**Automatic fabric spreading machine with roll loader and one conveyor table section**

**Who needs it and why**
- An integrator is fitting out one customer's cutting room. Two people now lay cloth by hand, and carry the rolls.
- One operator should load, lay and cut plies, then pass the lay on.

**What it must handle**
- Cloth 1,800 mm wide, on rolls up to 550 mm in diameter. Many cores arrive crushed.
- Spreading from rolls up to 70 kg. The loader must lift 200 kg, because it will later serve a heavier spreader too.
- Lays 220 mm high and 1.8 m long on this section.
- 80 m/min with a full roll and a 90 kg operator riding along.
- Roll edges that wander 60 mm either way; ply edges in line within 5 mm.
- One person changes a 70 kg roll in three minutes, without lifting it.

**Site**
- Roll trolleys with a deck 200 mm high; a cutter with its bed at 880 mm.
- Bay 5.5 m long and 3.4 m wide, under a duct at 2.8 m.
- Upper floor: 1,500 kg at most for everything supplied.
- One 400 V three-phase 16 A supply; 5.3 kW at most.
- Lint in the air, two shifts a day.

**Safety**
- Emergency stops at the loader, the table and the operator's place.
- The machine stops for a person in its path.
- A roll is never released unless the spreader is ready for it.

**Business**
- 40 machines a year, middle price class.
- The maker is a steel fabricator with a small machine shop. No steel moulds or press dies; only jigs and cheap tools that the shop can make itself.

**Design reasoning**

**What the brief loads**

The moving carriage is estimated at 450 kg. With a 70 kg roll and a 90 kg rider, the travel drive moves 610 kg. The loader lifts 200 kg plus about 35 kg of forks and slides. These two cases size the main drives.

**1. Holding a roll whose core is crushed**

A bar through the core needs a sound core, and someone to thread it. I use a cradle instead: belts carry the roll and turn it by its outside, so the feed speed doesn't change as the roll shrinks.

- Two belt runs form a V, 380 and 410 mm between roller centres. Twelve belts run on each, in alternate lanes 76 mm apart.
- The rear run tilts 40°, from open for loading to closed. Closed, a 550 mm roll touches the belts 334 mm from the pivot ((275 + 42)/tan 43.5°), inside the 380 mm run.
- Tilting needs most torque when closed: 519 N × 0.334 m = 173 Nm from the roll, and about 95 Nm from the arm. A 180 W worm gearmotor, through a 17-tooth pinion and a 100-tooth sector, gives 340 Nm.
- Two steel rests stand 0.5 mm under the open arm, and limit what a landing roll can put on the gears.
- The feed motor gives 16 Nm. Braking a 70 kg roll at 1 m/s² takes about 1.5 Nm (35 kg × 1 m/s² × 0.042 m); the rest covers belt drag.

**2. Getting the roll up there**

Upright columns would need longer forks to reach the cradle. Columns leaning 9.6° carry the roll 267 mm toward the table over a 1,600 mm lift. Near the top a curved strip tips the forks, and the roll runs into the open cradle.

- The pull is 235 × 9.81 × cos 9.6° = 2.3 kN. A 0.75 kW brake motor with a 50:1 worm gear gives 3.6 kN at 0.14 m/s.
- One torsion tube, 48.3 mm outside and 40.3 mm inside, drives a 10B chain at each column. With the load shared, it twists by about 0.25 mm at the chain, so the forks stay level.
- A 200 kg roll leaving over the tips of five tines puts 392 N × 0.33 m on each: 71 MPa in 40 × 25 × 2 tube, laid flat.
- The tread lies just under the 200 mm trolley deck. A ramp leads from it to the forks.
- An interlock lets the lift rise above its waiting height only with the carriage docked and the cradle open.

**3. Running fast on a short table**

A 1.1 kW brake motor at 7.5:1 turns 160 mm wheels at 94 m/min, with 590 N. Less 60 N for rolling, that reaches 80 m/min in 1.0 m. The far end's slow zone leaves 1.1 m (2.21 − 0.89 − 0.19 m for switching), provided the controller ignores a slow cam only on a run away from that end.

- Inverter and motor brake are set to 1 m/s²; the brake's 6 Nm give 560 N at the wheels. Braking at 2 m/s² would take up to 1,200 N. The platform and its rider stand on their own rail, so without a roll the wheels carry only 410 kg of the 540 kg that they brake. That needs a grip of 0.14 with all four wheels driven (560/(410 × 9.81)), and about 0.28 with two. At 2 m/s² even four would need 0.27, which is much to ask of rails that collect lint. One cross shaft and four chains therefore drive all four.
- The 25 mm shaft sees 96 Nm at most, or 31 MPa before the keyways.
- The inverter holds the carriage to 80 m/min. Stopping from there takes 0.89 m plus switching time, so the slow cams start 1,080 mm before the ends. The two slow zones all but meet (2.21 − 2 × 1.08 = 0.05 m), and one switch for both could take one for the other. Each end therefore has its own, at the rear and the front of the carriage, where neither reaches the other's cam.
- Wheels on the operator's side are grooved. Those on the far side are plain, so the rails' spacing may scatter.
- A floor cable would lie in the operator's path. A ten-pole conductor rail on the far legs feeds the carriage.

**4. Straight edges and slack cloth**

The whole cradle shifts ±75 mm on two 30 mm rods, led by a photocell at the cloth's edge. A 20 × 4 screw holds its place without a brake.

- A roll at rest over the rear roller puts 687 × 631/320 = 1.35 kN on the rear rod. With the whole 130 kg cradle added, each bushing carries 1.3 kN. The bushings sit near the rod ends, so the stress is 99 MPa.
- A driven roller draws the cloth at travel speed, and a dancer sets the cradle's feed.

**5. Cutting one ply above a growing lay**

A knife that cuts on the lay would mark the plies below. Here a 110 mm round blade runs against a counter blade on its own bed, which rises with the lay.

- The lift is 250 mm. At the top, the bed's screw heads stand 259 mm above the belt. The dancer tube is lower, at 257 mm.
- The unit weighs about 40 kg, or 0.4 kN, against 1.7 kN from its worm drive, which also holds it.
- The 2,000 mm stroke takes the blade 45 mm past each cloth edge.
- The bed is a folded sheet with a floor welded in, as an open fold would twist. Under 26 N/m, its own weight and the counter blade's, it sags 0.4 mm (5 × 0.026 × 2,156⁴/(384 × 70,000 × 240,000)), of the 6 mm by which the blades overlap.
- The guard ends 6 mm above the bed, so cloth passes and a finger doesn't.

**6. Table and rider**

- A 1,900 mm belt slides over plywood at 880 mm. Taking 250 kg for a full lay and a friction of 0.4, it needs 1 kN; the drum motor gives 5.8 kN (400 Nm/0.069 m).
- The rider's platform is towed by the carriage and rolls on its own low rail. With 90 kg at the outer edge, one 40 × 40 × 2 bearer sees 883 N × 0.52 m: 132 MPa.
- Frames are hollow tube, to keep within the floor limit.

**Making 40 a year**

- *Frames:* S235 tube, sawn, drilled in jigs and MIG welded, then powder coated.
- *Side plates, cradle plates and rear arms:* laser-cut S235. The carriage's side plates are 8 mm, and carry bearings, rods and beams in one set of holes.
- *Axles, wheels and housings:* turned. The sector and pinion are hobbed from C45 and hardened.
- *Covers:* 3 mm ABS, vacuum formed over cheap tools. This asks for 3° draft and rounded corners.
- *Blade guard:* sintered PA12, which needs no mould.
- *Cutting bed:* 3 mm aluminium sheet, laser-cut and folded, with a floor and two ends welded in. A hollow profile would need an extrusion die.
- *Switch boxes, chute and knife beam:* laser-cut and folded sheet.
- *Bought:* gearmotors, bearings, guides, chains, belts, blade, sensors and switchgear.

**Wiring**

- One inlet on the loader's cabinet feeds everything.
- Cables for the far side cross inside two chassis beams, but for the tilt motor's, which crosses along the cradle's frame. Loops follow the cradle and the knife.
- The carriage's switch box is sealed, and blown through with filtered air against lint.

**Assembly and service**

1. Weld the table; fit feet, boards, drums, belt and rails.
2. Build the loader's base and columns, with the lift shaft between them; lower in the forks, then fit drive and chains.
3. Join the chassis plates with beams and rods, with the shift frame on the rods.
4. Fit wheels and travel drive, then dancer and knife.
5. Add the cradle and the electrics.
6. Set the carriage on its rails, fit hooks under them, then covers and platform.

The cradle's belts are spliced in place, so one can be changed without removing a roller. Two screws free the blade guard.

**Check against the brief**

| Target | Verdict |
|---|---|
| 1,800 mm cloth, 550 mm roll | Met: rollers 1,960 mm long; the roll touches 334 mm up a 380 mm run |
| 70 kg spread, 200 kg lifted | Lift met by calculation, 2.3 kN of 3.6 kN; a soft landing, and a winch for rolls over 70 kg, missed, see below; landing of a 70 kg roll to be tested |
| Lay 220 mm high, 1.8 m long | Met: 257 mm clear, 2.2 m travel |
| 80 m/min | To be tested; by calculation, reached mid-table only |
| 60 mm wander | Range met: 75 mm; speed of correction to be tested |
| Edges within 5 mm | To be tested |
| Roll change, one person, three minutes | To be tested; the lift itself takes 11 s |
| 200 mm trolley | Met: tread at 184.5 mm |
| 880 mm cutter bed | Height met; gap to bridge, see below |
| 5.5 × 3.4 × 2.8 m | Met: 4.98 × 3.03 × 2.52 m |
| 1,500 kg | Met by estimate: 1,136 kg in the program, about 1,260 kg with the table reckoned piece by piece; to be weighed |
| One 16 A supply, 5.3 kW | One supply: met; 5.3 kW not shown, as it assumes that not all drives run at once: the motors add up to 5.1 kW before losses. Which of them the controls must lock against each other has to be worked out, then the power measured |
| Stops, people in the path, roll release | Provided, but for the photocells' setting and the weighing of rolls, both missed, see below; to be tested |
| Lint, two shifts | To be tested |
| No moulds or dies | Met: the cutting bed too is folded from sheet, like the knife beam |
| Middle price | Not costed |

**Weak spots**

- The belt ends 128 mm short of the table frame, so the integrator needs a transfer plate to the cutter. It isn't in the model yet, and he has still to be asked who supplies it.
- The ramp rises at 17°. A 70 kg roll takes a 200 N push, but a 200 kg roll takes 570 N: two people. For rolls over 70 kg the loader needs a winch with a load brake, so that nobody pushes from below. This is missed so far: the winch's seat, and how its strap holds a roll with a crushed core, have to be worked out.
- At the top of the lift the fork tips stand some 180 mm above the open cradle's belts, so a roll drops on to them. The sums above leave out that shock. A soft landing is missed so far. The tip cams with their kickers, the top switch and the upper stops must come down, but that alone won't do: more than some 60 mm lower, a 550 mm roll touches the rear roller while its middle is still short of it, and could stay in the gap. How far they come down, what bridges the gap, and the shock that remains have to be worked out.
- Nothing weighs the roll. The operator must keep rolls over 70 kg off this cradle. Load cells on both lift chains must stop anything heavier at the waiting height whenever this spreader is the one docked. This is missed so far: the cells' seat, the load at which they trip, and how the loader tells the spreaders apart have to be worked out.
- The edge shift moves 19 mm/s, so at full speed it follows only 14 mm of wander per metre (19/1.33). Rolls that wander faster need a quicker shift motor; how fast the customer's do has to be asked before release.
- The bed bearers may sag about 5 mm under a 250 kg lay, with their ends taken as hinged. They must become 60 × 60 × 3 tube, which cuts the sag to about 2 mm; the present tube set on edge would be too narrow for the boards' screws.
- The waiting trough suits part rolls. A 550 mm roll in it would touch the table belt, so the largest roll that clears it has to be worked out and marked on the trough.
- The rails collect lint, so braking needs a test even at a grip of 0.14.
- The photocells must see a person 1.1 m ahead (0.89 + 0.19 m). A setting that does so without stopping the carriage for the cutter is missed so far; it has to be worked out from the cutter's place and width.

The model below still lacks the lower tipping point, the load cells, the photocells' setting and the winch. The first three hold up its release; the winch must be there before the first roll over 70 kg. The transfer plate, the higher bearers, the lock between drives, the edge shift's speed and the trough's marking are open too.

design.py (build123d, millimetres) builds the pieces and their assembly, and ends with product, the parts list, where each made piece names the folder of its shop programs. Its other words: bodies: what moves as one, the first standing still; joins: how the copies of a body hold; joints: a tree, each at 0 in the pose drawn; stops: copies that meet at the end of a range; couples: gears, screws, belts and cables; followers: pushed along until they touch; cables: drawn only; order: each copy with the way it comes from, and how far; show: about six seconds of the product at work; carries: the load of its use; yearly: how many are made in a year; spec: the ratings, loads, sizes and flows of such a product; drives: what moves each axis; tools: tool points with their payload. Part 1 of 7:

FILE: design.py
"""Cradle fabric spreader for 1,800 mm cloth, on one conveyor table section, with its floor roll loader."""

import functools
import math
from contextlib import contextmanager

from build123d import *


# ======================================================================== sizes
NEAR, FAR = SIDES = (-1, 1)  # the operator's side and the other

# ---- standard parts
PITCH = {3: 0.5, 4: 0.7, 5: 0.8, 6: 1, 8: 1.25, 10: 1.5, 12: 1.75, 14: 2, 18: 1, 22: 1.5}
CLEAR = {3: 3.4, 4: 4.5, 5: 5.5, 6: 6.6, 8: 9, 10: 11, 12: 13.5, 14: 15.5, 22: 22.5}
CAP_HEAD = {3: 5.5, 4: 7, 5: 8.5, 6: 10, 8: 13, 10: 16, 12: 18, 14: 21}  # ISO 4762
BUTTON_HEAD = {3: 5.7, 4: 7.6, 5: 9.5, 6: 10.5, 8: 14, 10: 17.5}  # ISO 7380
HEX_HEAD = {10: 6.4}  # ISO 4017
NUT = {3: (5.5, 2.4), 4: (7, 3.2), 6: (10, 5.2), 8: (13, 6.8), 10: (16, 8.4), 12: (18, 10.8), 14: (21, 12.8)}  # ISO 4032
RIVET_NUT = {4: (6.1, 11), 6: (9.1, 15)}  # hole, length
KEY = {20: (6, 6, 3.5), 25: (8, 7, 4), 40: (12, 8, 5)}  # DIN 6885: width, height, depth in the shaft
KEY_LONG, LIFT_KEY_LONG, TRAVEL_KEY_LONG = {20: 22, 25: 22, 40: 28}, 80, 70
WASHER = {5: (5.3, 1), 6: (6.4, 1.6), 8: (8.4, 1.6), 14: (15, 2.5)}  # ISO 7089: bore, thickness
BEARING = {6205: (25, 52, 15, 33.6), 6004: (20, 42, 12, 27)}  # bore, outside, width, inner ring
FLANGE_UNIT = {20: (90, 60, 25.5, 11, 33), 25: (99, 68, 27, 13, 36)}  # UCFL204, UCFL205: holes, width, height, flange, insert
FLANGE_BOLT = {20: (10, 12, 113), 25: (14, 16, 130)}  # their bolt, its hole, and their length
PILLOW_H, PILLOW_HOLES, PILLOW_FOOT, PILLOW_SLOT = 49.2, 137, 18, (17, 21)  # UCP208, for M14
# worm gearmotors by size: half the box, its width, hollow shaft, bolt circle, thread, motor diameter, reach from the output
WORM = {40: (50, 71, 20, 75, 6, 122, 270), 41: (50, 71, 20, 75, 6, 138, 252), 42: (50, 71, 20, 75, 6, 110, 240), 50: (60, 85, 25, 85, 8, 122, 290),
        63: (72, 103, 25, 95, 8, 158, 400), 90: (103, 130, 40, 130, 10, 158, 440)}
# sprockets by chain, ISO 606: pitch radius, teeth, tooth width, chain width, plate height, hub, length
SPROCKET = {"10B": (48.2, 19, 9, 19.6, 14.7, 66, 32), "08B": (38.6, 19, 7.2, 17, 11.8, 56, 28), "06B": (22.9, 15, 5.2, 13.5, 8.2, 34, 22)}
CHAIN = {"10B": (15.875, 310), "08B": (12.7, 86), "06B": (9.525, 88)}  # pitch, links
CENTRES = {chain: pitch * (links - SPROCKET[chain][1]) / 2 for chain, (pitch, links) in CHAIN.items()}
ANCHOR = {"10B": (12, 5.08, 13.4, 1.5), "06B": (8, 3.28, 8.6, 1)}  # its thickness; a connecting link's pin, the room between its plates, and their thickness
ANCHOR_PITCHES, ANCHOR_BLOCK = 3, 20
# profile rails by size: rail height, block width, block length, height in all, block holes across and along, thread and its depth
GUIDE = {15: (15, 34, 61, 28, 26, 26, 4, 5), 20: (17.5, 44, 77, 30, 32, 36, 5, 6)}
TRACK_ROLLER_D, TRACK_ROLLER_W, STUD = 40, 20, 10  # the stud's thread is as long as it is thick
BARREL, BARREL_L, SENSING = 18, 50, 2  # a sensor M18 x 1, and the gap that an inductive one is set to
DIN_W, DIN_H = 35, 7.5  # EN 60715 top-hat rail
PILLAR_D, PILLAR_L = 24, 94
FIT = 0.02  # off a shaft that slides into its hub
GROMMET = 20  # the hole for one cable
PLUG_D = 14  # a hole that a plug closes
SLOT_RUN = 3  # how far a slot in a long piece lets its screw lie off its place, each way
# Column webs and heads, side plates, cradle plates and the platform's back take a chamfer pass; other pieces too large to tumble are deburred by hand
EDGE_BREAK = 0.3  # on cut edges, before coating

# ---- table
TABLE_H, TABLE_HALF = 880, 1020
TABLE_X0, TABLE_X1 = -170, 3830  # one section of 4 m, its far end
RAIL_T, RAIL_H, RAIL_TOP = 12, 55, 885
SEAT_T, SEAT_H = 4, 20  # the ledge under a rail
FRAME_Y = TABLE_HALF - RAIL_T  # outer face of the table frame
TUBE = (40, 40, 3)
END_LEG_TUBE, LEG_TUBE, BEARER_TUBE, BEAM_TUBE, LOW_RAIL_TUBE = (50, 40, 2), (60, 40, 2), (60, 40, 3), (40, 100, 2), (80, 40, 3)
FRAME_IN, FRAME_MID = FRAME_Y - TUBE[0], FRAME_Y - TUBE[0] / 2
STRINGER_Z, LOW_BEAM_Z, BRACE_Z, LOW_RAIL_Z = 850, 130, 305, 80
LOW_BEAM_X, LOW_RAIL_X0 = (-455, 3545), 290
END_LEG_X, LEG_X = 150, (830, 1830, 2830, 3510)
RAIL_SCREW_Z, RAIL_SCREW_X = 846, (100, 660, 1220, 1320, 1420, 2100, 2780, 3460)
BOARD_T, BELT_T, TABLE_BELT_W = 25, 3, 1900
BED_Z = TABLE_H - BELT_T - BOARD_T
END_BOARD = 715
DRUM_D, DRUM_X, DRUM_SHAFT, DRUM_FLATS, HANGER_IN, HANGER_T, TAKE_UP = 138, (40, 3630), 40, 30, 970, 10, 45
NIP_BAR, NIP_AT, NIP_CHEEK_Y, NIP_CHEEK_T, NIP_FLATS = (15, 40), (76, -44), 958.5, 8, 34
DRUM_Z = TABLE_H - BELT_T - DRUM_D / 2
END_BRACKET_T = 5
END_BAR = (-215, 855)
STOP_BOX, BELT_BOX = (-218, 794), (-163, 628)
BUFFER_L, BUFFER_STUD, BUFFER_OUT, BUFFER_BLOCK, BUFFER_SCREWS = 30, 23, 30, (90, 50, 45), (40, 75)
TRAVEL = (-10, 2200)
TRAVEL_SWITCH, RAIL_CAM, RAIL_CAM_SCREWS = (960, RAIL_SCREW_Z), (100, 24, 8), (-30, 30)
SLOW_SWITCHES, SLOW_CAM, SLOW_CAM_SCREWS, SLOW_RUN = [(-14, 860), (1090, 860)], (1120, 16, 8), (-530, 0, 530), 1080  # the rear end's switch and the front end's
CONDUCTOR_X, CONDUCTOR_Z, CONDUCTOR, POLES, POLE_PITCH = (110, 2870), 670, (20, 180), 10, 14
TOWING_X, DOCK_Z = 180, 783
RAIL_JOINT_X, BRACE_SCREWS, BEAM_SCREW = 1270, [(244, 292), (290, 292)], (842, 156)

# ---- loader: u is across a column, v along it, from the lift shaft
LEAN, LIFT_SHAFT = 9.6, (-688, 140)
COLUMN_IN, COLUMN_OUT, WEB_T, HEAD_T = 1060, 1120, 4, 8
COLUMN_MID, WEB_IN = (COLUMN_IN + COLUMN_OUT) / 2, COLUMN_IN - WEB_T
BASE_TUBE, BASE_X, BASE_TOP = (60, 60, 3), (-1148, 256), 115
FOOT_X, BASE_JOINT_X, BASE_SCREW, BASE_HOLE = (-1118, -350, 226), -160, (-183, 85), (-578, 85)
REAR_TUBE, FRONT_TUBE, REAR_U, FRONT_U = (60, 60, 3), (80, 60, 3), -100, 132
COLUMN_BACK, COLUMN_FACE = REAR_U - REAR_TUBE[0] / 2, FRONT_U + FRONT_TUBE[0] / 2
TUBE_TOP, LOADER_H = 2376, 2480
HEAD_NOSE = ((-135, TUBE_TOP), (-234, LOADER_H))
SPIGOT_T, SPIGOT_SCREWS = 12, (70, 98)
TOP_TUBE, TOP_BEAM, TOP_SCREWS = (150, 100, 3), (-520, 2428), (120, 66)
IDLER_V, LIFT_CHAIN_Y, SLEEVE_D = CENTRES["10B"], 1044, 34
TRACK_HALF, TRACK_LEG, TRACK_T, TRACK_V = 75, 60, 4, (56, 2235)
SLIDE_V, LIFT = 819, (-709, 891)
SLIDE_T, SLIDE_Y, SLIDE_SPAN, STOP_BAR_D, TRACK_PLAY = 10, 1002, (-30, 230), 16, 1.25
SLIDE_ROLLERS = [(s * (TRACK_HALF - TRACK_ROLLER_D / 2 - TRACK_PLAY), v) for s in SIDES for v in (10, 190)]
SLIDE_GLIDES, SLIDE_PADS, GLIDE_PLAY = [(s * 36, v) for s in SIDES for v in (-15, 215)], [(-11, 45), (-11, 210)], 0.6
LEVER, LEVER_Y = (101, 230), 982
STRIKER_Y, STRIKER_T, STRIKER_LOBES, STRIKER_SPOTS = 1060, 10, [((249, 56), 30), ((268, 15), 12)], [(232, 140), (268, 140)]
CAM_T, CAM_R, CAM_V, CAM_TURN = 6, 150, (300, 1640), 85
CAM_U = LEVER[0] + TRACK_ROLLER_D / 2
KICKER_T, KICKER_TURN = 12, (8, 55)
FORK_TUBE, TINE_TUBE, FORK_ANGLE, TINE_L, TINE_PITCH = (60, 60, 3), (40, 25, 2), 35, 329, 420
FORK_V, FORK_OPENING, FORK_TUBE_AT, BACK_TINE_L = (44, -70), 130, (15, -55), 200  # its root from the pivot, its angle, its tube from the root
RAMP_X, RAMP_TOP, RAMP_HALF, RAMP_T, RAMP_SCREWS = -985, 232, 450, 3, [(y, 160) for y in (-400, 0, 400)]
DUCT_U, DUCT, DUCT_WALL = 79, (25, 36), 1.5
DUCT_SCREWS = [(DUCT_U + 5, v) for v in (300, 1520, 2190)]
SWITCH_V, SWITCH_PIVOT, SWITCH_LEVER = (280, 870, 1645), (15, -60), 57
SWITCH_REST, SWITCH_SWING = (36, 0, 65), (40, 70, 30)  # each lever's angle under the level, and its travel
WEB_HOLES, TUBE_HOLES, TUBE_PLUGS = [(0, 1340 + 208 * k) for k in range(4)], [(0, 428), (20, 1057), (0, 1285), (0, 1592)], [(REAR_U, 1445), (FRONT_U, 557)]
CONDUIT_END = (110, 45, 150)
JUNCTION, BRACKET_SCREWS, JUNCTION_SCREWS = (200, 1744), [(FRONT_U, 1768), (FRONT_U, 1794)], [(186, 1772), (214, 1772)]
SHELF_T, PILLOW_Y = 12, 1152
TORQUE_PILLARS = ((REAR_U, 240), (FRONT_U, 240))
TREAD_X, TREAD_Z, CHEEK_T = (-1097, -835), 180, 6
BEARER_X, TREAD_SCREW_Y = (-1075, -855), (-1012, 0, 1012)
CHEEK_SCREWS = [(-1050, 98), (-880, 98)]
TIE_SCREWS = [(BASE_X[1] - 32, 135), (BASE_X[1] - 32, 165)]
TROUGH_ROLLERS = [(-305, 294), (-220, 225), (-113, 216), (-24, 268)]
TROUGH_T, TROUGH_SCREWS = 6, [(-330, 166), (-30, 166)]
TROUGH_HOLES = {6.6: [(-268, 275), (-59, 257)], 11: [(-197, 231), (-134, 226)]}
APRON_X, APRON_Z, APRON_WELL, APRON_T, APRON_SCREWS = (-462, -372), 256, (-660, -526, 80), 2, [(-440, 165), (-395, 165)]
APRON_POST, APRON_POST_TOP = (-416, 226), 314
CABINET, CABINET_W, CABINET_H, CABINET_DEEP, DOOR_DEEP, CABINET_T = (-606, 1072), 446, 546, 180, 18, 2
CABINET_SCREWS = ((REAR_U, 760), (REAR_U, 1150), (FRONT_U, 800))
DOOR_LOCKS, DOOR_HINGES = [(-203, 205), (-203, -205)], (203, -203)
DOOR_CONTROLS = {"selector": (0, 131), "isolator": (0, 25), "green": (-104, -93), "key": (0, -93), "white": (104, -93), "stop": (0, -188)}
CABINET_GLANDS = (60, 100, 150)
INLET, INLET_D, INLET_PITCH = (-44, -110), 52, 60
CABINET_EARTH, DOOR_EARTH, COLUMN_EARTH, HANGER_EARTH = (0, -230), (150, 11), (9, 800), (20, -44)

# ---- chassis, hidden by the covers
PLATE_IN, PLATE_T = 1040, 8
PLATE_OUT = PLATE_IN + PLATE_T
CHASSIS_X, CHASSIS_TOP, TOWER_X, TOWER_TOP, TAB_X, TAB_TOP = (-40, 1068), 1264, (832, 859), 1348, 1124, 880
STRIKE_PAD, HOOK, HOOK_X, HOOK_PLAY = (8, 40, 44), (40, 25, 15), (30, 1030), 1
TRAY_Z, TRAY_T, TRAY_SCREW_X, TRAY_WAYS, TRAY_WAY_D = 891, 1.5, (60, 480, 820), [(150, 1069), (885, 1069)], 24
GUARD_AT, GUARD_LEG, GUARD_SCREW_Z = {NEAR: 998, FAR: 1020}, 21, (910, 1120, 1330)
WHEEL_D, WHEEL_W, WHEEL_X = 160, 32, (60, 820)
WHEEL_Z, WHEEL_Y = RAIL_TOP + WHEEL_D / 2, TABLE_HALF - RAIL_T / 2 - WHEEL_W / 2
HOUSING_Y, HOUSING_L, HOUSING_D, HOUSING_PCD, HOUSING_FLANGE = 1036, 46, 68, 86, 10
TRAVEL_SHAFT, SPROCKET_Y = (sum(WHEEL_X) / 2, WHEEL_Z + math.sqrt(CENTRES["08B"] ** 2 - (WHEEL_X[1] - WHEEL_X[0]) ** 2 / 4)), 1088
SLIDER_D, SLIDER_L, SLIDER_RUN, SLIDER_SLOT = 40, 72, 230, 35
RAIL_GUARD, RAIL_GUARD_X, RAIL_GUARD_SCREWS = (20, 32), (-28, 908), (-7, 7)
CROSS_TUBE, CROSS_X, CROSS_Z, END_T, CROSS_SCREWS = (80, 40, 2), (110, 290, 720), 1160, 10, 54
REAR_BARS, REAR_BAR_D, BAR_FLANGE_D, BAR_FLANGE_T, BAR_FLANGE_TOP = [(-20, 1246), (45, 1246)], 25, 108, 8, 1320
TRAVEL_PILLARS, HOIST_PILLARS = [(-70, 68), (70, 68), (0, -90)], [(-55, 40), (30, 55), (-55, -42)]
MOTOR_PLATE_T, CHASSIS_EARTH = 6, (100, 770)
# ---- edge shift
SHIFT, ROD_D, ROD_X, ROD_Z = 75, 30, (430, 750), 1244
BUSHING_Y, BUSHING_L, BUSHING_H, BUSHING_HOLES = 900, 72, 30, 58  # SC30UU
SADDLE_Z, SADDLE_W, SADDLE_T, SHIFT_TUBE = ROD_Z + BUSHING_H, 90, 8, (30, 60, 2)
SHIFT_Z = SADDLE_Z + SADDLE_T
SHIFT_SCREW, NUT_PCD, SHIFT_SWITCH = (640, 1210), 43, (398, ROD_Z)
# ---- cradle
PIVOT, FRONT_L, ARM_L, FRONT_ANGLE, REAR_ANGLE, TILT = (528, 1444), 380, 410, 49, 4, 40
CRADLE_IN, CRADLE_T, FRAME_END_T = 1032, 8, 12
CRADLE_OUT = CRADLE_IN + CRADLE_T
CRADLE_BASE_X, CRADLE_SCREWS = (403, 782), [(470, 1308), (590, 1308), (710, 1308)]
ROLLER_D, ROLLER_WALL, ROLLER_HALF, PLUG_SEAT = 80, 3, 980, 20
CRADLE_BELTS, CRADLE_BELT_PITCH, CRADLE_BELT_W, CRADLE_BELT_T = 24, 76, 40, 2
HUB_D, HUB_T, HUB_PCD, SPIGOT_D, BUSH_D = 150, 6, 130, 56, 64
ARM_IN, ARM_T, ARM_H, ARM_TUBE, ARM_BARS, ARM_SCREWS = 1016, 8, 76, (50, 50, 2), (-250, -488), 28
REAR_BEARING_TURN, GUIDE_Y, GUIDE_T, FINGER_PITCH = 30, 915, 10, 300
GUIDE_SCREWS = [(-400, 112), (-300, 112)]
ARM_HOLES, CRADLE_HOLES = [(-200, 12), (-200, -12), (-160, 12)], [(516, 1522), (556, 1563), (556, 1545), (604, 1606), (704, 1469)]
ARM_REST, ARM_REST_D, ROLLER_SET, BEARING_FLOAT = -110, 24, 4, 2
ARM_PLAY = 1  # between each bush's flange and its cradle plate, for the scatter of the two welded widths
MODULE, PINION_TEETH, SECTOR_TEETH, SECTOR_T, PINION_ANGLE, SECTOR_PCD = 3, 17, 100, 12, -18, 94
BACKLASH, FEED_MOTOR_ANGLE, TILT_SWITCHES = 0.2, 229, [(612, 1498), (560, 1360)]
CHUTE_TOP, CHUTE_LIP, CHUTE_T, CHUTE_SCREWS = (790, 1570), (962, 1365), 1.5, [(728, 1470), (756, 1528)]
RIB_PITCH = 330
# ---- dancer
DANCER, DANCER_L, DANCER_ANGLE, DANCER_SWING, DANCER_Y, DANCER_T, DANCER_STOP = (890, 1190), 115, -20, 40, 992, 6, 26
TURNING_ROLLER, TURNING_D, EDGE_SENSOR, EDGE_SCREWS = (1055, 1306), 60, (1055, 1235), [(1011, 1195), (1011, 1219)]
# ---- knife
HOIST, HOIST_RAIL_X, HOIST_BLOCK_Z, HOIST_RAIL_Z = (-195, 55), 1045, 1180, (935, 1285)
HOIST_SHAFT, HOIST_CHAIN_Y, HOIST_UNIT_TURN, HOIST_SWITCHES = (950, 1275), 1058, 30, [(988, 964), (988, 1252)]
KNIFE_X, KNIFE_Z, KNIFE_T, KNIFE_ARM_T = (1200, 1318), (1092, 1242), 4, 8
KNIFE_ARM_Y = PLATE_OUT + GUIDE[20][3]
KNIFE_SCREWS = [(x, z) for x in (1222, 1298) for z in (1114, 1220)]
CUT, HEAD_RAIL_Z, HEAD_RAIL_HALF = 2000, 1213, 1040
PULLEY_D, PULLEY_W, PULLEY_X, PULLEY_Y, PULLEY_Z, TOOTHED_T = 50, 16, 1294, 1036, 1142, 3
BLADE_D, BLADE_X, BLADE_Z, HEAD_X, TROLLEY_T, TROLLEY_W, TROLLEY_Z = 110, 1150, 1146, 1170, 4, 100, 1186
CLOTH_BARS, CLOTH_BAR, KNIFE_KNOB = [(1105, 1152), (1180, 1098)], (20, 1.5), (1284, 1140)
HEAD_BUFFER, HEAD_BUFFER_L, HEAD_SLOW = (1274, 1192), 18, 150
HEAD_CONDUCTOR_X, HEAD_CONDUCTOR, HEAD_POLE_PITCH = 1230, (14, 44), 10
# ---- platform
POST_X, POST_TOP, BACK_TOP, DECK_Z, DECK_OUT = (1102, 1580), 850, 685, 180, 1610  # its front end
POST_Y, BACK_T = PLATE_OUT + 0.3 + TUBE[0], 3
POST_SCREWS, SLEEVE, PLATFORM_FLOAT = [(POST_X[0], 745), (POST_X[0], 815)], 14, 4
PLATFORM_ROLLER_X, OBSTACLE_X = (1152, 1530), 1500
# ---- covers
COVER_RIM, COVER_WALL, COVER_DRAFT, COVER_R, COVE_R = 1092, 3, 3, 12, 7
BODY_Y, LOW_Y, LEDGE_Y, FAR_COVER_Y = 1200, 1285, 1375, 1378
WEDGE = ((580, -LEDGE_Y, 900), -7.5, 0)  # a point, then the turn toward the front and the lean back
UPPER_WEDGE = ((-18, -1297, 1219), -6, 6.4)
LOWER_PANEL, UPPER_PANEL = ((715, -LOW_Y, 885), 24, 10), ((580, -LOW_Y, 1135), 15, 17)
LOWER_PANEL_SIZE, UPPER_PANEL_SIZE, PANEL_SKEW, PANEL_T = (354, 262), (430, 148), 36, 3
COVER_SCREWS, FAR_COVER_SCREWS = [(212, 832), (386, 760), (470, 962)], [(130, 1222), (250, 930), (660, 930)]
THROTTLE, KEY_SWITCH = (952, 1304), (884, 1309)
GRIP_PILLAR, GRIP_PLATE_T, PAD_SPACER = (918, 1316), 6, 8
PAD_GAP = 2  # between the cover and the pad's bracket, which seats on its spacers
PAD, PAD_SCREWS, PAD_T = (286, -LOW_Y - PAD_GAP, 1284), [(270, 1239), (336, 1239)], 4
PANEL_CONTROLS = {"stop": [(-170, 90)], "knob": [(-158, 48), (-116, 48), (112, 54), (126, 7)], "selector": [(-140, 12), (-92, 12), (-56, 12)], "toggle": [(-92, -72)],
                  "black": [(-140, -40), (-78, -40), (66, -40), (84, -88)], "white": [(144, -40), (-122, -90), (-54, -90)], "joystick": [(-8, -62)]}
LCD, READOUT, KEYPADS = (-86, 16), (128, 34), [(-70, -50), (110, -22)]
EYES = {"near rear": (-1248, 600), "far rear": (1250, 950), "far front": (1250, 950)}
BOX, BOX_SIZE, BOX_DEEP, LID_DEEP, BOX_T, DIN_Z, GEAR_SCREWS = (497, 605), (1000, 286), 130, 11, 1.5, 568, [(20, 729), (500, 729), (980, 729)]
ENTRY_X, ENTRY_Y, ENTRY, ENTRY_PITCH = (110, 300, 590, 850), -1146, (112, 44), 22
LID_SCREWS, VENTS, VENT_D, VENT_PITCH = [(x, z) for x in (-470, 470) for z in (-115, 85)], {"Filter fan": (-300, -45), "Outlet filter": (120, 10)}, 110, 105
RESISTOR, RESISTOR_PITCH = (740, 815), 150
BOARD_AT, BOARD_SIZE, BOARD_HOLES, STANDOFF = (730, 665), (160, 100), [(x, y) for x in (-75, 0, 75) for y in (-45, 45)], 8
BOARD_PLUGS = {"supply": (-62, -40), "coils": (-26, -40), "drives": (20, -40), "lower panel": (-28, 40), "upper panel": (22, 40), "grip": (54, 40), "sensors": (72, 0), "encoder": (-72, 8)}

# ======================================================================== features
STEEL, SHEET, C45, STAINLESS = "mild steel S235", "steel DC01", "steel C45", "stainless steel 304"
ALUMINIUM, ALU_SHEET, BRONZE = "aluminium 6061-T6", "aluminium 5052-H32", "phosphor bronze"
BLUE, CREAM, GREY, DARK = "#17658c paint", "#c9c4ad paint", "#97978f paint", "#55575a paint"
SILVER, ZINC, BLACK, LIGHT, YELLOW = "#b4b7ba paint", "zinc steel", "black plastic", "light grey plastic", "#e0b414 plastic"
X, Y, Z = Vector(1, 0, 0), Vector(0, 1, 0), Vector(0, 0, 1)
VIEW = {"X": (Plane.YZ, X), "Y": (Plane.XZ, Y), "Z": (Plane.XY, Z)}
CUT_AWAY, HERE = Mode.SUBTRACT, Location()


def polar(radius, angle, centre=(0, 0)):
    return centre[0] + radius * math.cos(math.radians(angle)), centre[1] + radius * math.sin(math.radians(angle))


def ring(diameter, centre=(0, 0), count=4, first=45):
    return [polar(diameter / 2, first + k * 360 / count, centre) for k in range(count)]


def grid(across, along, centre=(0, 0)):
    return [(centre[0] + a * across / 2, centre[1] + b * along / 2) for a in SIDES for b in SIDES]


def shifted(points, by):
    return [(p[0] + by[0], p[1] + by[1], *p[2:]) for p in points]


def outline(*corners):
    """A flat shape through its corners; a third number rounds that corner."""
    with BuildSketch() as shape:
        Polygon(*[c[:2] for c in corners], align=None)
        for c in corners:
            if len(c) > 2 and c[2]:
                fillet(shape.vertices().sort_by_distance((c[0], c[1], 0))[0], c[2])
    return shape.sketch


def between(a0, a1, b0, b1, r=0):
    return outline((a0, b0, r), (a1, b0, r), (a1, b1, r), (a0, b1, r))


def oblong(w, h, r=0, centre=(0, 0)):
    return between(centre[0] - w / 2, centre[0] + w / 2, centre[1] - h / 2, centre[1] + h / 2, r)


def disc(d, centre=(0, 0)):
    with BuildSketch() as shape, Locations(centre):
        Circle(d / 2)
    return shape.sketch


def hexagon(flats):
    return outline(*ring(flats / math.cos(math.pi / 6), count=6, first=0))


def link(a, ra, b, rb):
    """Two circles and the tangents that join them."""
    heading = math.degrees(math.atan2(b[1] - a[1], b[0] - a[0]))
    side = math.degrees(math.acos((ra - rb) / math.dist(a, b)))
    with BuildSketch() as shape:
        with BuildLine():
            back = ThreePointArc(polar(ra, heading + side, a), polar(ra, heading + 180, a), polar(ra, heading - side, a))
            tip = ThreePointArc(polar(rb, heading - side, b), polar(rb, heading, b), polar(rb, heading + side, b))
            Line(back @ 1, tip @ 0)
            Line(tip @ 1, back @ 0)
        make_face()
    return shape.sketch


def box_tube(w, h, wall):
    with BuildSketch() as shape:
        RectangleRounded(w, h, 2 * wall)
        RectangleRounded(w - 2 * wall, h - 2 * wall, wall, mode=CUT_AWAY)
    return shape.sketch


def folded(t, r, *points):
    """The section of a sheet bent through these corners of its outer face; the metal lies to the left of the way."""
    path = [Vector(*p) for p in points]
    left = [Z.cross((b - a).normalized()) for a, b in zip(path, path[1:])]
    face, back = [points[0]], [tuple(path[0] + left[0] * t)[:2]]
    for p, m, n in zip(path[1:], left, left[1:]):
        inward = m.cross(n).Z > 0
        face.append((p.X, p.Y, r + t if inward else r))
        back.append((*tuple(p + (m + n) * (t / (1 + m.dot(n))))[:2], r if inward else r + t))
    return outline(*face, points[-1], tuple(path[-1] + left[-1] * t)[:2], *back[::-1])


def prism(shape, axis, start, end, mode=Mode.ADD):
    """Extrudes a sketch along an axis. Its coordinates are y z for "X", x z for "Y", x y for "Z"."""
    plane, way = VIEW[axis]
    extrude(Pos(way * min(start, end)) * (plane * shape), amount=abs(end - start), dir=way, mode=mode)


def plate(shape, t, axis="Y"):
    prism(shape, axis, -t / 2, t / 2)


def holes(d, points, axis="Y", start=-200, end=200):
    with BuildSketch() as spots, Locations(*points):
        Circle(d / 2)
    prism(spots.sketch, axis, start, end, CUT_AWAY)


def tap_hole(d, mouth, way, run):
    """A tapped hole that ends in the drill's point."""
    core, floor = (d - PITCH[d]) / 2, run + 3 * PITCH[d]
    section = outline((0, 0), (d / 2, 0), (d / 2, run), (core, run), (core, floor), (0, floor + 0.6 * core))
    revolve(Plane(mouth, z_dir=way) * (Plane.XZ * section), Axis(mouth, way), mode=CUT_AWAY)


def slots(d, points, start, end):
    """Slots through a wall that lies across Y; they run along Z."""
    for x, z in points:
        prism(link((x, z - SLOT_RUN), d / 2, (x, z + SLOT_RUN), d / 2), "Y", start, end, CUT_AWAY)


def blind(d, points, axis, face, depth):
    """Blind tapped holes from a face; a negative depth goes down the axis."""
    plane, way = VIEW[axis]
    for p in points:
        tap_hole(d, plane.from_local_coords(p) + way * face, way * math.copysign(1, depth), abs(depth))


def turned(*profile, mode=Mode.ADD):
    """Revolves (diameter, z) corners about Z; a third number chamfers that corner."""
    path, corners = [Vector(p[0] / 2, p[1]) for p in profile], []
    for k, p in enumerate(profile):
        sides = (path[k - 1], path[(k + 1) % len(path)]) if len(p) > 2 else ()
        corners += [path[k] + (q - path[k]).normalized() * p[2] for q in sides] or [path[k]]
    revolve(Plane.XZ * outline(*[(c.X, c.Y) for c in corners]), Axis.Z, mode=mode)


def key_seat(shaft, z, length=None):
    """A closed keyway on the +x side of a shaft along Z."""
    w, _, depth = KEY[shaft]
    run = ((length or KEY_LONG[shaft]) - w) / 2
    prism(link((0, z - run), w / 2, (0, z + run), w / 2), "X", shaft / 2 - depth, shaft / 2 + 1, CUT_AWAY)


def keyed_bore(shaft, start, end):
    w, h, depth = KEY[shaft]
    holes(shaft, [(0, 0)], "Z", start, end)
    prism(between(0, shaft / 2 - depth + h + 0.3, -w / 2, w / 2), "Z", start, end, CUT_AWAY)


def involute_gap(teeth, middle):
    """The corners of one tooth gap of 20 degrees about this angle."""
    pitch = MODULE * teeth / 2
    base, root, tip = pitch * math.cos(math.radians(20)), pitch - 1.25 * MODULE, pitch + MODULE + 0.3
    roll = lambda r: math.tan(a := math.acos(min(base / r, 1))) - a
    half = lambda r: math.degrees((math.pi * MODULE / 4 + BACKLASH / 2) / pitch + roll(r) - roll(pitch))
    low = max(base, root)
    radii = [root] * (base > root) + [low + (tip - low) * k / 4 for k in range(5)]
    return [polar(r, middle - half(r)) for r in radii[::-1]] + [polar(r, middle + half(r)) for r in radii] + [polar(tip + 2, middle)]


def tapped(d, points, axis, face, depth):
    """The threads of a bought part, as the parts list names them."""
    plane, way = VIEW[axis]
    return [{"male": False, "d": d, "pitch": PITCH[d], "from": list(plane.from_local_coords(p) + way * face), "to": list(plane.from_local_coords(p) + way * (face + depth))} for p in points]


def stud(d, start, end):
    return [{"male": True, "d": d, "pitch": PITCH[d], "from": [0, 0, start], "to": [0, 0, end]}]


# ======================================================================== parts list and order of assembly
PIECES, MAKERS, PLACES, BODIES, JOINS, ORDER = {}, {}, {}, {"frame": []}, [], []
open_steps, open_bodies = [ORDER], ["frame"]


def listed(name, entry):
    def register(make):
        MAKERS[name] = functools.cache(make)
        PIECES[name] = entry
        return MAKERS[name]
    return register


def made(name, material, finish, **more):
    return listed(name, {"folder": name.lower().replace(" ", "_").replace("-", "_"), "material": material, "finish": finish, **more})


def bought(name, what, finish=None, grams=None, **more):
    return listed(name, {"bought": what, **({"finish": finish} if finish else {}), **({"grams": grams} if grams else {}), **more})


def facing(way, level, *points, frame=HERE, turn=0):
    """Places whose own +Z points this way along a main axis, at a level on that axis."""
    axis = "XYZ"[[abs(v) for v in way].index(1)]
    plane, along = VIEW[axis]
    return [frame * Plane(plane.from_local_coords(p) + along * level, x_dir=X if axis == "Z" else Z, z_dir=way).location * Rot(0, 0, turn) for p in points]


def heading(place, way=Z):
    return (Pos(place.position).inverse() * place * Pos(way)).position


def note(name, places, body=None):
    before = len(PLACES.setdefault(name, []))
    PLACES[name] += places
    copies = [f"{name}-{before + k + 1}" for k in range(len(places))]
    BODIES.setdefault(body or open_bodies[-1], []).extend(copies)
    return copies


def step(copies, way, travel):
    """One straight move, or a list of them from the place outward."""
    moves = {"path": [list(move) for move in way]} if isinstance(way, list) else {"from": [round(v, 4) for v in way], "travel": travel}
    open_steps[-1].append({"put": list(copies), **moves})


def put(name, *places, way=None, travel=120, body=None, **joins):
    """Fits copies of a piece, from their own +Z unless a way is given, and joins each to the copies named."""
    copies = note(name, list(places), body)
    if isinstance(way, str):
        open_steps[-1].append({"put": copies, "in_place": way})
    else:
        step(copies, heading(places[0]) if way is None else way, travel)
    for kind, others in joins.items():
        JOINS.extend([copy, other, kind] for copy in copies for other in others)
    return copies


def put_unit(fixed, moving, place, body, way=None, travel=150, moving_place=None, fixed_body=None):
    """Fits the fixed and the moving part of a bought unit in one step."""
    pair = note(fixed, [place], fixed_body) + note(moving, [moving_place or place], body)
    step(pair, heading(place) if way is None else way, travel)
    return pair


@contextmanager
def aside(name, way, travel=300):
    """Builds a group on the bench, and then fits it."""
    open_steps.append([])
    yield
    steps = open_steps.pop()
    open_steps[-1].append({"group": name, "steps": steps})
    step(["@" + name], way, travel)


@contextmanager
def riding(body):
    open_bodies.append(body)
    yield
    open_bodies.pop()


def named(side):
    return "near" if side == NEAR else "far"


JOINTS, COUPLES, DRIVES, STOPS, FOLLOWERS, CABLES = [], [], [], [], [], []


def hinge(name, on, moves, at, axis=Y, **more):
    JOINTS.append({"name": name, "type": "hinge", "on": on, "moves": moves, "at": list(at), "axis": list(axis), **more})


def slide(name, on, moves, at, axis, travel, **more):
    JOINTS.append({"name": name, "type": "slide", "on": on, "moves": moves, "at": list(at), "axis": list(axis), "range": list(travel), **more})


# ======================================================================== standard parts
def make_screw(kind, d, length):
    lead = 0.6 * min(1, d / 5)
    shank = [(0, -length), (d - 2 * lead, -length), (d, -length + lead)]
    with BuildPart() as part:
        if kind == "Cap":
            top = d
            turned(*shank, (d, 0), (CAP_HEAD[d], 0), (CAP_HEAD[d], top, d / 12), (0, top))
        elif kind == "Button":
            top = 0.55 * d
            turned(*shank, (d, 0), (BUTTON_HEAD[d], 0), (BUTTON_HEAD[d], 0.15 * top), (0.8 * BUTTON_HEAD[d], 0.6 * top), (0.75 * d, top), (0, top))
        elif kind == "Hex":
            turned(*shank, (d, 0), (0, 0))
            prism(hexagon(NUT[d][0]), "Z", 0, HEX_HEAD[d])
        elif kind == "Flat":
            top = 0
            turned(*shank, (d, -0.62 * d), (2.24 * d, 0), (0, 0))
        else:
            top = 0
            turned(*shank, (d, 0), (0, 0))
        if kind != "Hex":
            prism(hexagon(0.75 * d if kind == "Cap" else 0.55 * d), "Z", top - 0.4 * d, top, CUT_AWAY)
    return part.part


def screws(kind, d, length, places, body=None, deep=0, way=None):
    # Screws and nuts that are no setting take threadlocker
    name = f"{kind} screw M{d}x{length}"
    if name not in PIECES:
        standard = {"Cap": "ISO4762", "Button": "ISO7380", "Hex": "ISO4017", "Flat": "ISO10642", "Set": "ISO4026"}[kind]
        bought(name, f"{standard} M{d}x{length}")(functools.partial(make_screw, kind, d, length))
    return put(name, *places, way=way, travel=deep + length + 5, body=body)


def make_nut(d):
    with BuildPart() as part:
        prism(hexagon(NUT[d][0]), "Z", 0, NUT[d][1])
        holes(d, [(0, 0)], "Z")
    return part.part


def put_nuts(d, places):
    return put(f"Nut M{d}", *places, travel=2 * d)


def make_rivet_nut(d):
    hole, length = RIVET_NUT[d]
    with BuildPart() as part:
        turned((d + 0.4, 0), (hole, 0), (hole, -length, 0.4), (d, -length), (d, 1 - d), (d + 0.4, 1 - d))
    return part.part


def put_rivet_nuts(d, places, wall):
    put(f"Rivet nut M{d}", *places, travel=RIVET_NUT[d][1] + 3, crimp=wall)


def make_washer(d):
    bore, t = WASHER[d]
    with BuildPart() as part:
        turned((bore, 0), (2 * d, 0), (2 * d, t), (bore, t))
    return part.part


def screws_on_washers(d, length, places, kind="Button"):
    put(f"Washer M{d}", *places, travel=10)
    screws(kind, d, length, [place * Pos(0, 0, WASHER[d][1]) for place in places])


@bought("Earth lug", "earth ring terminal M6 with serrated washer", "chrome", material="copper")
def make_earth_lug():
    with BuildPart() as part:
        prism(link((0, 0), 6, (14, 0), 2.5), "Z", 0, 1)
        prism(disc(5, (0, 3)), "X", 12, 20)
        holes(WASHER[6][0], [(0, 0)], "Z")
    return part.part


EARTH = {}


def put_earth(role, place, wall):
    """A stud of its own for an earth wire, on a spot that is kept free of paint."""
    screws("Button", 6, 12 if wall < 6 else 20, [place * Pos(0, 0, -wall) * Rot(180, 0, 0)])
    put("Earth lug", place, travel=14)
    put_nuts(6, [place * Pos(0, 0, 1)])
    EARTH[role] = place


@bought("End switch", "inductive end switch M18 x 1, 24 V, range 8 on all metals (factor 1)", "chrome", 50, threads=stud(BARREL, 2, BARREL_L - 6))
def make_end_switch():
    """Its face lies at z = 0."""
    with BuildPart() as part:
        turned((0, 0), (16, 0), (16, 2), (BARREL, 2), (BARREL, BARREL_L - 6), (15, BARREL_L - 6), (12, BARREL_L), (0, BARREL_L))
    return part.part


@bought("Switch nut", "thin nut M18 x 1", "chrome", threads=tapped(BARREL, [(0, 0)], "Z", 0, 4))
def make_switch_nut():
    with BuildPart() as part:
        prism(hexagon(24), "Z", 0, 4)
        holes(BARREL, [(0, 0)], "Z")
    return part.part


def put_end_switches(way, target, seat, *spots):
    """They are screwed through a plate until they stand a gap off their target, and locked on its seat."""
    put("End switch", *facing(way, target + way.Y * SENSING, *spots), travel=BARREL_L)
    put("Switch nut", *facing(way, seat, *spots), travel=40)


def make_cable_bush(hole, wall):
    with BuildPart() as part:
        turned((hole - 2.4, -wall), (hole + 0.8, -wall, 0.8), (hole + 0.8, 0), (hole + 5, 0), (hole + 5, 1.5, 0.5), (hole - 2.4, 1.5, 0.5))
    return part.part


def put_bushes(hole, wall, places, sheet):
    """Rubber bushes keep the cables off the edges of their holes."""
    name = f"Cable bush {hole}x{wall}"
    if name not in PIECES:
        bought(name, f"cable grommet for a hole of {hole} in a wall of {wall}", "black rubber", material="rubber")(functools.partial(make_cable_bush, hole, wall))
    put(name, *places, travel=wall + 4, press=sheet)


def make_key(shaft, length):
    w, h, depth = KEY[shaft]
    run = (length - w) / 2
    with BuildPart() as part:
        prism(link((0, -run), w / 2, (0, run), w / 2), "X", shaft / 2 - depth, shaft / 2 - depth + h)
    return part.part


def put_key(shaft, place, body=None):
    return put(f"Key {shaft}", place, way=heading(place, X), travel=12, body=body)


def set_screw(place, radius, z, body=None, d=6, length=8):
    """A set screw on the +x side of a hub, its tip at this radius."""
    return screws("Set", d, length, facing(X, radius + length, (0, z), frame=place), body)


def make_ring(number, outer):
    bore, outside, width, inner = BEARING[number]
    with BuildPart() as part:
        if outer:
            turned((inner + 0.2, 0), (outside, 0, 0.3), (outside, width, 0.3), (inner + 0.2, width))
        else:
            turned((bore, 0), (inner, 0), (inner, width), (bore, width))
    return part.part


def put_bearing(number, place, body, housing, way=None, travel=40):
    outer, inner = put_unit(f"Bearing {number} outer", f"Bearing {number} inner", place, body, way, travel)
    JOINS.extend([outer, seat, "press"] for seat in housing)
    return inner


def insert_section(bore, start, end, play=0):
    middle = start + 12
    return [(bore + 14 + play, start - 5 * play), (bore + 14 + play, middle - 6 - play / 2), (bore + 22 + play, middle - 6 - play / 2), (bore + 22 + play, middle + 6 + play / 2),
            (bore + 14 + play, middle + 6 + play / 2), (bore + 14 + play, end)]


def make_flange_housing(bore):
    (pitch, width, height, flange, _), (_, hole, length) = FLANGE_UNIT[bore], FLANGE_BOLT[bore]
    with BuildPart() as part:
        for s in SIDES:
            prism(link((0, 0), width / 2, (0, s * pitch / 2), (length - pitch) / 2), "Z", 0, flange)
        turned((0, flange), (width - 2, flange), (width - 4, height, 2), (0, height))
        turned((0, -1), *insert_section(bore, 0, 40, 0.2), (0, 40), mode=CUT_AWAY)
        holes(hole, [(0, s * pitch / 2) for s in SIDES], "Z")
    return part.part


def make_insert(bore, start, end):
    with BuildPart() as part:
        turned((bore, start + 2), (bore + 14, start + 2), *insert_section(bore, start, end)[1:], (bore, end))
        holes(5, [(0, end - 3.6)], "X", 0, bore)
    return part.part


def flange_holes(bore, centre, turn=0):
    return ring(FLANGE_UNIT[bore][0], centre, 2, turn)


def put_flange_unit(bore, way, level, centre, body, frame=HERE, turn=0):
    """A two-bolt flange bearing on a plate of 8, bolted through."""
    place = facing(way, level, centre, frame=frame, turn=-turn * way.Y)[0]
    pair = put_unit(f"Flange housing {bore}", f"Flange insert {bore}", place, body)
    bolt, seats = FLANGE_BOLT[bore][0], facing(way, level + way.Y * FLANGE_UNIT[bore][3], *flange_holes(bore, centre, turn), frame=frame)
    if bolt in WASHER:
        screws_on_washers(bolt, 40, seats, "Cap")
    else:
        screws("Button", bolt, 30, seats)
    put_nuts(bolt, facing(-way, level - way.Y * PLATE_T, *flange_holes(bore, centre, turn), frame=frame))
    return pair, place


def lock_insert(bore, place, body):
    set_screw(place, bore / 2, FLANGE_UNIT[bore][4] - 3.6, body, 5, 6)


def worm_levels(size):
    """Where the box starts and ends above the mounting flange."""
    middle = WORM[size][5] / 2 + 12
    return middle - WORM[size][1] / 2, middle + WORM[size][1] / 2


def sleeve_section(size, play=0):
    bore, (low, high) = WORM[size][2], worm_levels(size)
    middle, wheel, sleeve = (low + high) / 2, 1.6 * (size // 10 * 10) + play, bore + 12 + play
    return [(sleeve, low - 4 - 500 * play), (sleeve, middle - 10 - play / 2), (wheel, middle - 10 - play / 2), (wheel, middle + 10 + play / 2), (sleeve, middle + 10 + play / 2), (sleeve, high + 4)]


def make_worm_case(size, hand):
    """Output along Z from the flange at z = 0, motor along +X on the side of Y that hand gives."""
    half, _, bore, pcd, thread, motor, reach = WORM[size]
    low, high = worm_levels(size)
    offset, middle = hand * (63 if size == 63 else size // 10 * 10), (low + high) / 2
    centre, cowl = (offset, middle), reach - 0.45 * motor
    with BuildPart() as part:
        turned((0, 0), (pcd + 2.5 * thread + 4, 0), (pcd + 2.5 * thread + 4, 16), (pcd - 8, 20), (pcd - 8, low), (0, low))
        prism(disc(2 * half), "Z", low, high)
        prism(between(-half * 0.9, half, 0, offset + hand * half * 0.6, 8), "Z", low + 4, high - 4)
        prism(disc(0.5 * motor, centre), "X", half - 10, half + 14)
        prism(disc(motor - 10, centre), "X", half + 14, half + 26)
        fins = [polar(motor / 2 - (12 if k % 4 > 1 else 4), k * 4.5 + (1 if k % 2 == 0 else -1), centre) for k in range(80)]
        prism(outline(*fins), "X", half + 26, cowl)
        revolve(Pos(0, *centre) * outline((cowl, 0), (cowl, motor / 2), (reach, motor / 2, 18), (reach, 0)), Axis((0, *centre), X))
        box = (half + 26 + cowl) / 2
        if size == 41:  # rating plate outside, terminal box on the flank
            prism(oblong(74, 42, 2, (box, offset)), "Z", middle, middle + motor / 2)
            prism(oblong(70, 70, 8, (box, middle)), "Y", offset, offset - hand * (motor / 2 + 18))
        else:
            prism(oblong(76, 76, 8, (box, offset)), "Z", middle, middle + motor / 2 + 30)
        turned((0, low - 104), *sleeve_section(size, 0.2), (0, high + 4), mode=CUT_AWAY)
        holes(thread, ring(pcd), "Z", 0, 15)
    return part.part


def make_worm_output(size):
    section = sleeve_section(size)
    with BuildPart() as part:
        turned((0, section[0][1]), *section, (0, section[-1][1]))
        keyed_bore(WORM[size][2], 0, 300)
    return part.part


def gearmotor(name, size, hand, rating, grams):
    what = f"worm gearbox with motor and thermal cut-out, {rating}"
    bought(f"{name} gearmotor", what, BLUE, grams, threads=tapped(WORM[size][4], ring(WORM[size][3]), "Z", 0, 15))(functools.partial(make_worm_case, size, hand))
    bought(f"{name} output", what, "steel", grams // 12)(functools.partial(make_worm_output, size))


def put_gearmotor(name, way, level, centre, angle, body, key_turn=0):
    """The motor points at this angle as seen from the operator, or from the front if its output lies along X."""
    place = facing(way, level, centre)[0]
    turn = (90 - angle) * way.Y if way.Y else (angle - 90) * way.X
    return put_unit(f"{name} gearmotor", f"{name} output", place * Rot(0, 0, turn), body, travel=220, moving_place=place * Rot(0, 0, key_turn))


def toothed(chain):
    radius, teeth, _, _, height = SPROCKET[chain][:5]
    return outline(*[polar(radius + rise * height, (k + turn) * 360 / teeth) for k in range(teeth) for rise, turn in ((-0.35, -0.32), (0.32, -0.08), (0.32, 0.08), (-0.35, 0.32))])


def make_sprocket(chain, bore):
    """Teeth from z = 0, the hub above them, with keyway and set screw."""
    _, _, tooth, _, _, hub, length = SPROCKET[chain]
    with BuildPart() as part:
        prism(toothed(chain), "Z", 0, tooth)
        turned((0, tooth), (hub, tooth), (hub, length, 1), (0, length))
        keyed_bore(bore, 0, length)
        holes(6, [(0, length - 8)], "X", 0, hub)
    return part.part


def put_sprocket(chain, bore, place, body, way=None):
    copies = put(f"Sprocket {chain}", place, way=way, travel=170, body=body)
    set_screw(place, bore / 2 - KEY[bore][2] + KEY[bore][1], SPROCKET[chain][6] - 8, body, 6, 8 if bore > 20 else 4)
    return copies[0]


def make_idler_rim(shape, width, bore):
    with BuildPart() as part:
        plate(shape, width, "Z")
        turned((0, -width), (bore + 10.2, -width), (bore + 10.2, -1.6), (bore + 16.2, -1.6), (bore + 16.2, 1.6), (bore + 10.2, 1.6), (bore + 10.2, width), (0, width), mode=CUT_AWAY)
    return part.part


def make_idler_race(bore, low, high):
    with BuildPart() as part:
        turned((bore, low), (bore + 10, low), (bore + 10, -1.5), (bore + 16, -1.5), (bore + 16, 1.5), (bore + 10, 1.5), (bore + 10, high), (bore, high))
    return part.part


def make_chain(chain):
    """A chain round two like sprockets, the first at the origin; the teeth, and on the run below an anchor with its links, go between its bands."""
    span, (radius, _, tooth, width, height) = CENTRES[chain], SPROCKET[chain][:5]
    loop = lambda r: link((0, 0), r, (span, 0), r)
    room = ANCHOR[chain][2] / 2 + ANCHOR[chain][3] + 0.2 if chain in ANCHOR else tooth / 2 + 0.3
    with BuildPart() as part:
        plate(loop(radius + height / 2), width)
        prism(loop(radius - height / 2), "Y", -width, width, CUT_AWAY)
        prism(loop(radius + 0.32 * height + 0.03), "Y", -tooth / 2 - 0.3, tooth / 2 + 0.3, CUT_AWAY)
        prism(between(radius / 4, span - radius / 4, -2 * radius, 0), "Y", -room, room, CUT_AWAY)
    return part.part


def anchor_eyes(chain):
    return [(0, s * ANCHOR_PITCHES * CHAIN[chain][0] / 2) for s in SIDES]


def anchor_length(chain):
    return round(ANCHOR_PITCHES * CHAIN[chain][0] + SPROCKET[chain][4])


def anchor(chain):
    """It stands in a chain's front run in place of three links, with an eye for the connecting link of each end."""
    (t, pin, _, _), half, height = ANCHOR[chain], anchor_length(chain) / 2, SPROCKET[chain][4]
    with BuildPart() as part:
        plate(between(-height / 2 - 4 - ANCHOR_BLOCK, height / 2, -half, half, 3), t)
        holes(round(pin + 0.05, 1), anchor_eyes(chain))
    return part.part


def anchor_block(chain, reach):
    """It sets the anchor off its carrier, from which the chain's middle lies at reach."""
    with BuildPart() as part:
        plate(oblong(ANCHOR_BLOCK - 8, reach - ANCHOR[chain][0] / 2), anchor_length(chain) - 8, "Z")
    return part.part

def make_connecting_link(chain):
    """One pin lies at the origin; the other takes the chain's last inner link."""
    (_, pin, room, t), pitch = ANCHOR[chain], CHAIN[chain][0]
    with BuildPart() as part:
        for s in SIDES:
            prism(link((0, 0), 0.44 * SPROCKET[chain][4], (0, pitch), 0.44 * SPROCKET[chain][4]), "Y", s * room / 2, s * (room / 2 + t))
        for z in (0, pitch):
            plate(disc(pin, (0, z)), room)
    return part.part


def put_anchor(name, chain, place, reach, way, carrier):
    """Its place lies on the chain's pitch line, and its carrier at reach against the way."""
    t, inside = ANCHOR[chain][0], -SPROCKET[chain][4] / 2 - 4 - ANCHOR_BLOCK / 2
    block = put(f"{name} block", place * Pos(inside, -way.Y * (reach + t / 2) / 2, 0), way=way, weld=carrier)
    tongue = put(name, place, way=way, weld=block)
    ends = [place * Pos(x, 0, z) * Rot(0, 90 - 90 * s, 0) for s, (x, z) in zip(SIDES, anchor_eyes(chain))]
    return put(f"Connecting link {chain}", *ends, way="opened", linked=tongue)[0]


def per_mm(radius):
    """The degrees that a wheel turns for a millimetre of its rim."""
    return round(math.degrees(1 / radius), 4)


def make_band(d, t, span, width):
    with BuildPart() as part:
        plate(link((0, 0), d / 2 + t, (span, 0), d / 2 + t), width)
        prism(link((0, 0), d / 2, (span, 0), d / 2), "Y", -width, width, CUT_AWAY)
    return part.part


def toward(a, b, y, frame=HERE):
    """A place at a in the side view, with its +X toward b."""
    return frame * Pos(a[0], y, a[1]) * Rot(0, -math.degrees(math.atan2(b[1] - a[1], b[0] - a[0])), 0)


def rail_section(size, play=0):
    half, top = size / 2 + play, GUIDE[size][0] + play
    flank = [(half, -play), (half, top - 8 - play), (half - 2, top - 6 - play), (half, top - 4 - play), (half, top)]
    return outline(*flank, *[(-a, b) for a, b in flank[::-1]])


def make_guide_rail(size, length, screw_x):
    thread = GUIDE[size][6]
    with BuildPart() as part:
        plate(rail_section(size), length, "X")
        holes(CLEAR[thread], [(x, 0) for x in screw_x], "Z")
        holes(CAP_HEAD[thread] + 1, [(x, 0) for x in screw_x], "Z", 9, 30)
    return part.part


def make_guide_block(size):
    _, width, length, height, across, along, thread, depth = GUIDE[size]
    with BuildPart() as part:
        plate(between(-width / 2, width / 2, 4.5, height, 1), length, "X")
        prism(rail_section(size, 0.03), "X", -length, length, CUT_AWAY)
        holes(thread, grid(along, across), "Z", height - depth, height)
    return part.part


@bought("Track roller", "stud track roller 40 x 20, M10, sealed", "steel", 190, threads=stud(STUD, 0, -STUD))
def make_track_roller():
    with BuildPart() as part:
        turned((0, -STUD), (STUD, -STUD, 0.8), (STUD, 0), (22, 0), (22, 1), (TRACK_ROLLER_D, 1, 0.8), (TRACK_ROLLER_D, TRACK_ROLLER_W, 0.8), (0, TRACK_ROLLER_W))
        prism(hexagon(6), "Z", TRACK_ROLLER_W - 6, TRACK_ROLLER_W, CUT_AWAY)
    return part.part


@bought("End washer", "shaft end washer 8.4 x 36 x 3", ZINC, 22)
def make_end_washer():
    with BuildPart() as part:
        turned((8.4, 0), (36, 0), (36, 3, 0.5), (8.4, 3))
    return part.part


def cap_shaft(place, body=None):
    put("End washer", place, travel=10, body=body)
    screws("Button", 8, 16, [place * Pos(0, 0, 3)], body)


def make_buffer(d, length, thread, run):
    with BuildPart() as part:
        turned((0, -run), (thread, -run, 0.6), (thread, 0), (d, 0), (0.95 * d, length, 0.075 * d), (0, length))
    return part.part


@bought("Trough roller", "conveyor roller 50 with ball bearings, spindle tapped M8", ZINC, 4200, threads=[t for s in SIDES for t in tapped(8, [(0, 0)], "Z", s * FRAME_Y, -s * 18)])
def make_trough_roller():
    end = [(0, FRAME_Y - 18), (8, FRAME_Y - 18), (8, FRAME_Y), (14, FRAME_Y), (14, FRAME_Y - 6), (50, FRAME_Y - 6, 2)]
    with BuildPart() as part:
        turned(*end, *[(p[0], -p[1], *p[2:]) for p in end[::-1]])
    return part.part


@bought("Hole plug", "ribbed plug for a hole of 14", BLACK, material="PE")
def make_hole_plug():
    with BuildPart() as part:
        turned((0, -6), (PLUG_D + 0.1, -6, 0.6), (PLUG_D + 0.1, 0), (18, 0), (14, 2), (0, 2.5))
    return part.part


COLLARS = {"Stop button": (disc(58), 1), "Isolator": (oblong(74, 74, 6), 7)}  # the yellow plate under the head, and its thickness


def make_collar(shape, t):
    with BuildPart() as part:
        prism(shape, "Z", 0, t)
        holes(CLEAR[22], [(0, 0)], "Z")
    return part.part


def make_control(style):
    """A 22 mm control: its collar bears on the panel at z = 0, with the threaded barrel and the contacts behind."""
    head = {"stop": [(22, COLLARS["Stop button"][1]), (29, COLLARS["Stop button"][1]), (29, 14), (20, 14), (20, 20), (40, 20), (40, 28), (30, 34), (0, 36)],
            "knob": [(26, 0), (26, 3), (19, 3), (17, 20), (0, 20)],
            "toggle": [(26, 0), (26, 2), (12, 2), (12, 9), (4, 9), (6, 24), (0, 25)],
            "joystick": [(30, 0), (30, 9), (24, 9), (9, 34), (7, 34), (7, 58), (13, 62), (13, 76), (0, 78)],
            "isolator": [(22, COLLARS["Isolator"][1]), (62, COLLARS["Isolator"][1]), (62, 16), (56, 20), (0, 20)],
            "throttle": [(66, 0), (66, 8), (48, 12), (44, 26), (32, 28), (35, 60), (32, 104), (38, 108), (38, 116), (0, 118)]}.get(style, [(30, 0), (30, 9), (27, 11), (24, 11), (24, 13), (0, 13.5)])
    with BuildPart() as part:
        turned((0, -34), (20, -34), (20, -16), (22, -16), (22, 0), *head)
        if style in ("selector", "key"):
            prism(oblong(24, 6 if style == "selector" else 2.5, 1), "Z", 12, 28 if style == "selector" else 38)
        if style == "isolator":
            prism(oblong(58, 12, 4), "Z", 18, 36)
    return part.part


@bought("Ring nut", "ring nut M22 x 1.5 for controls", BLACK, 4, material="PA6", threads=tapped(22, [(0, 0)], "Z", 0, 6))
def make_ring_nut():
    with BuildPart() as part:
        turned((22, 0), (28, 0), (28, 6, 1), (22, 6))
    return part.part


def put_controls(name, places, wall):
    if name in COLLARS:
        put(f"{name} plate", *places, travel=10)
    copies = put(name, *places, travel=45)
    put("Ring nut", *[p * Pos(0, 0, -wall) * Rot(180, 0, 0) for p in places], travel=40)
    return copies


def din_screws(length, centre=(0, 0)):
    gaps = math.ceil(length / 400)
    return [(centre[0] + (k / gaps - 0.5) * (length - 60), centre[1]) for k in range(gaps + 1)]


def put_din_rail(name, length, place, sheet):
    put_rivet_nuts(4, facing(Z, 0, *din_screws(length), frame=place), sheet)
    rail = put(name, place, travel=200)
    screws("Button", 4, 10, facing(Z, 1, *din_screws(length), frame=place))
    return rail


def make_din_rail(length):
    with BuildPart() as part:
        plate(outline((-13.5, 0), (13.5, 0), (13.5, DIN_H - 1), (DIN_W / 2, DIN_H - 1), (DIN_W / 2, DIN_H), (12.5, DIN_H), (12.5, 1), (-12.5, 1), (-12.5, DIN_H), (-DIN_W / 2, DIN_H),
                      (-DIN_W / 2, DIN_H - 1), (-13.5, DIN_H - 1)), length, "X")
        holes(CLEAR[4], din_screws(length), "Z")
    return part.part


def make_din_device(w, h, deep):
    """Switchgear whose spring foot grips the rail, with a terminal shoulder above and below."""
    with BuildPart() as part:
        plate(outline((-h / 2, 3), (h / 2, 3), (h / 2, 0.7 * deep), (h / 2 - 14, 0.7 * deep), (h / 2 - 14, deep), (14 - h / 2, deep), (14 - h / 2, 0.7 * deep), (-h / 2, 0.7 * deep)), w, "X")
        prism(between(-DIN_W / 2, DIN_W / 2, 0, DIN_H), "X", -w, w, CUT_AWAY)
    return part.part


SWITCHGEAR = {"Breaker": ("motor circuit breaker 3-pole 400 V 16 A", (45, 90, 78), 300), "Main contactor": ("contactor 3-pole 400 V 18 A, coil 24 V", (45, 80, 90), 380),
              "Safety relay": ("two-channel safety relay 24 V with monitored reset", (23, 100, 114), 200), "Power supply": ("power supply 400 V to 24 V 10 A", (50, 124, 118), 750),
              "Safety controller": ("safety controller 24 V with speed monitor, monitored reset and RS-485", (45, 100, 114), 300),
              "Inverter": ("vector inverter 400 V 1.5 kW, IP20, with its own heat sink and fan, brake output, braking chopper, safe torque off and isolated RS-485", (72, 145, 135), 1200),
              "Reversing contactor": ("reversing contactor pair 400 V 9 A, coils 24 V", (90, 62, 62), 400), "Blade drive": ("brushless motor drive 230 V 300 W", (45, 110, 100), 450),
              "Interlock relay": ("relay with two force-guided contacts 6 A, coil 24 V, on its socket", (16, 80, 70), 70),
              "Terminals": ("terminal strip 16 x 2.5 mm2 with earth terminals", (84, 52, 46), 150)}


GEAR = {}


def put_switchgear(rail, place, start, roles):
    """Clips devices on a rail side by side, and keeps the place and size of each by its role."""
    for role, name in roles.items():
        size = SWITCHGEAR[name][1]
        GEAR[role] = place * Pos(start + size[0] / 2, 0, 0), size
        put(name, GEAR[role][0], travel=40, clamp=rail)
        start += size[0] + 6


for d in NUT:
    bought(f"Nut M{d}", f"ISO4032 M{d}")(functools.partial(make_nut, d))
for d, (hole, length) in RIVET_NUT.items():
    bought(f"Rivet nut M{d}", f"flush blind rivet nut M{d}, steel, for a hole of {hole}", ZINC, threads=tapped(d, [(0, 0)], "Z", 1 - d, d - 1 - length))(functools.partial(make_rivet_nut, d))
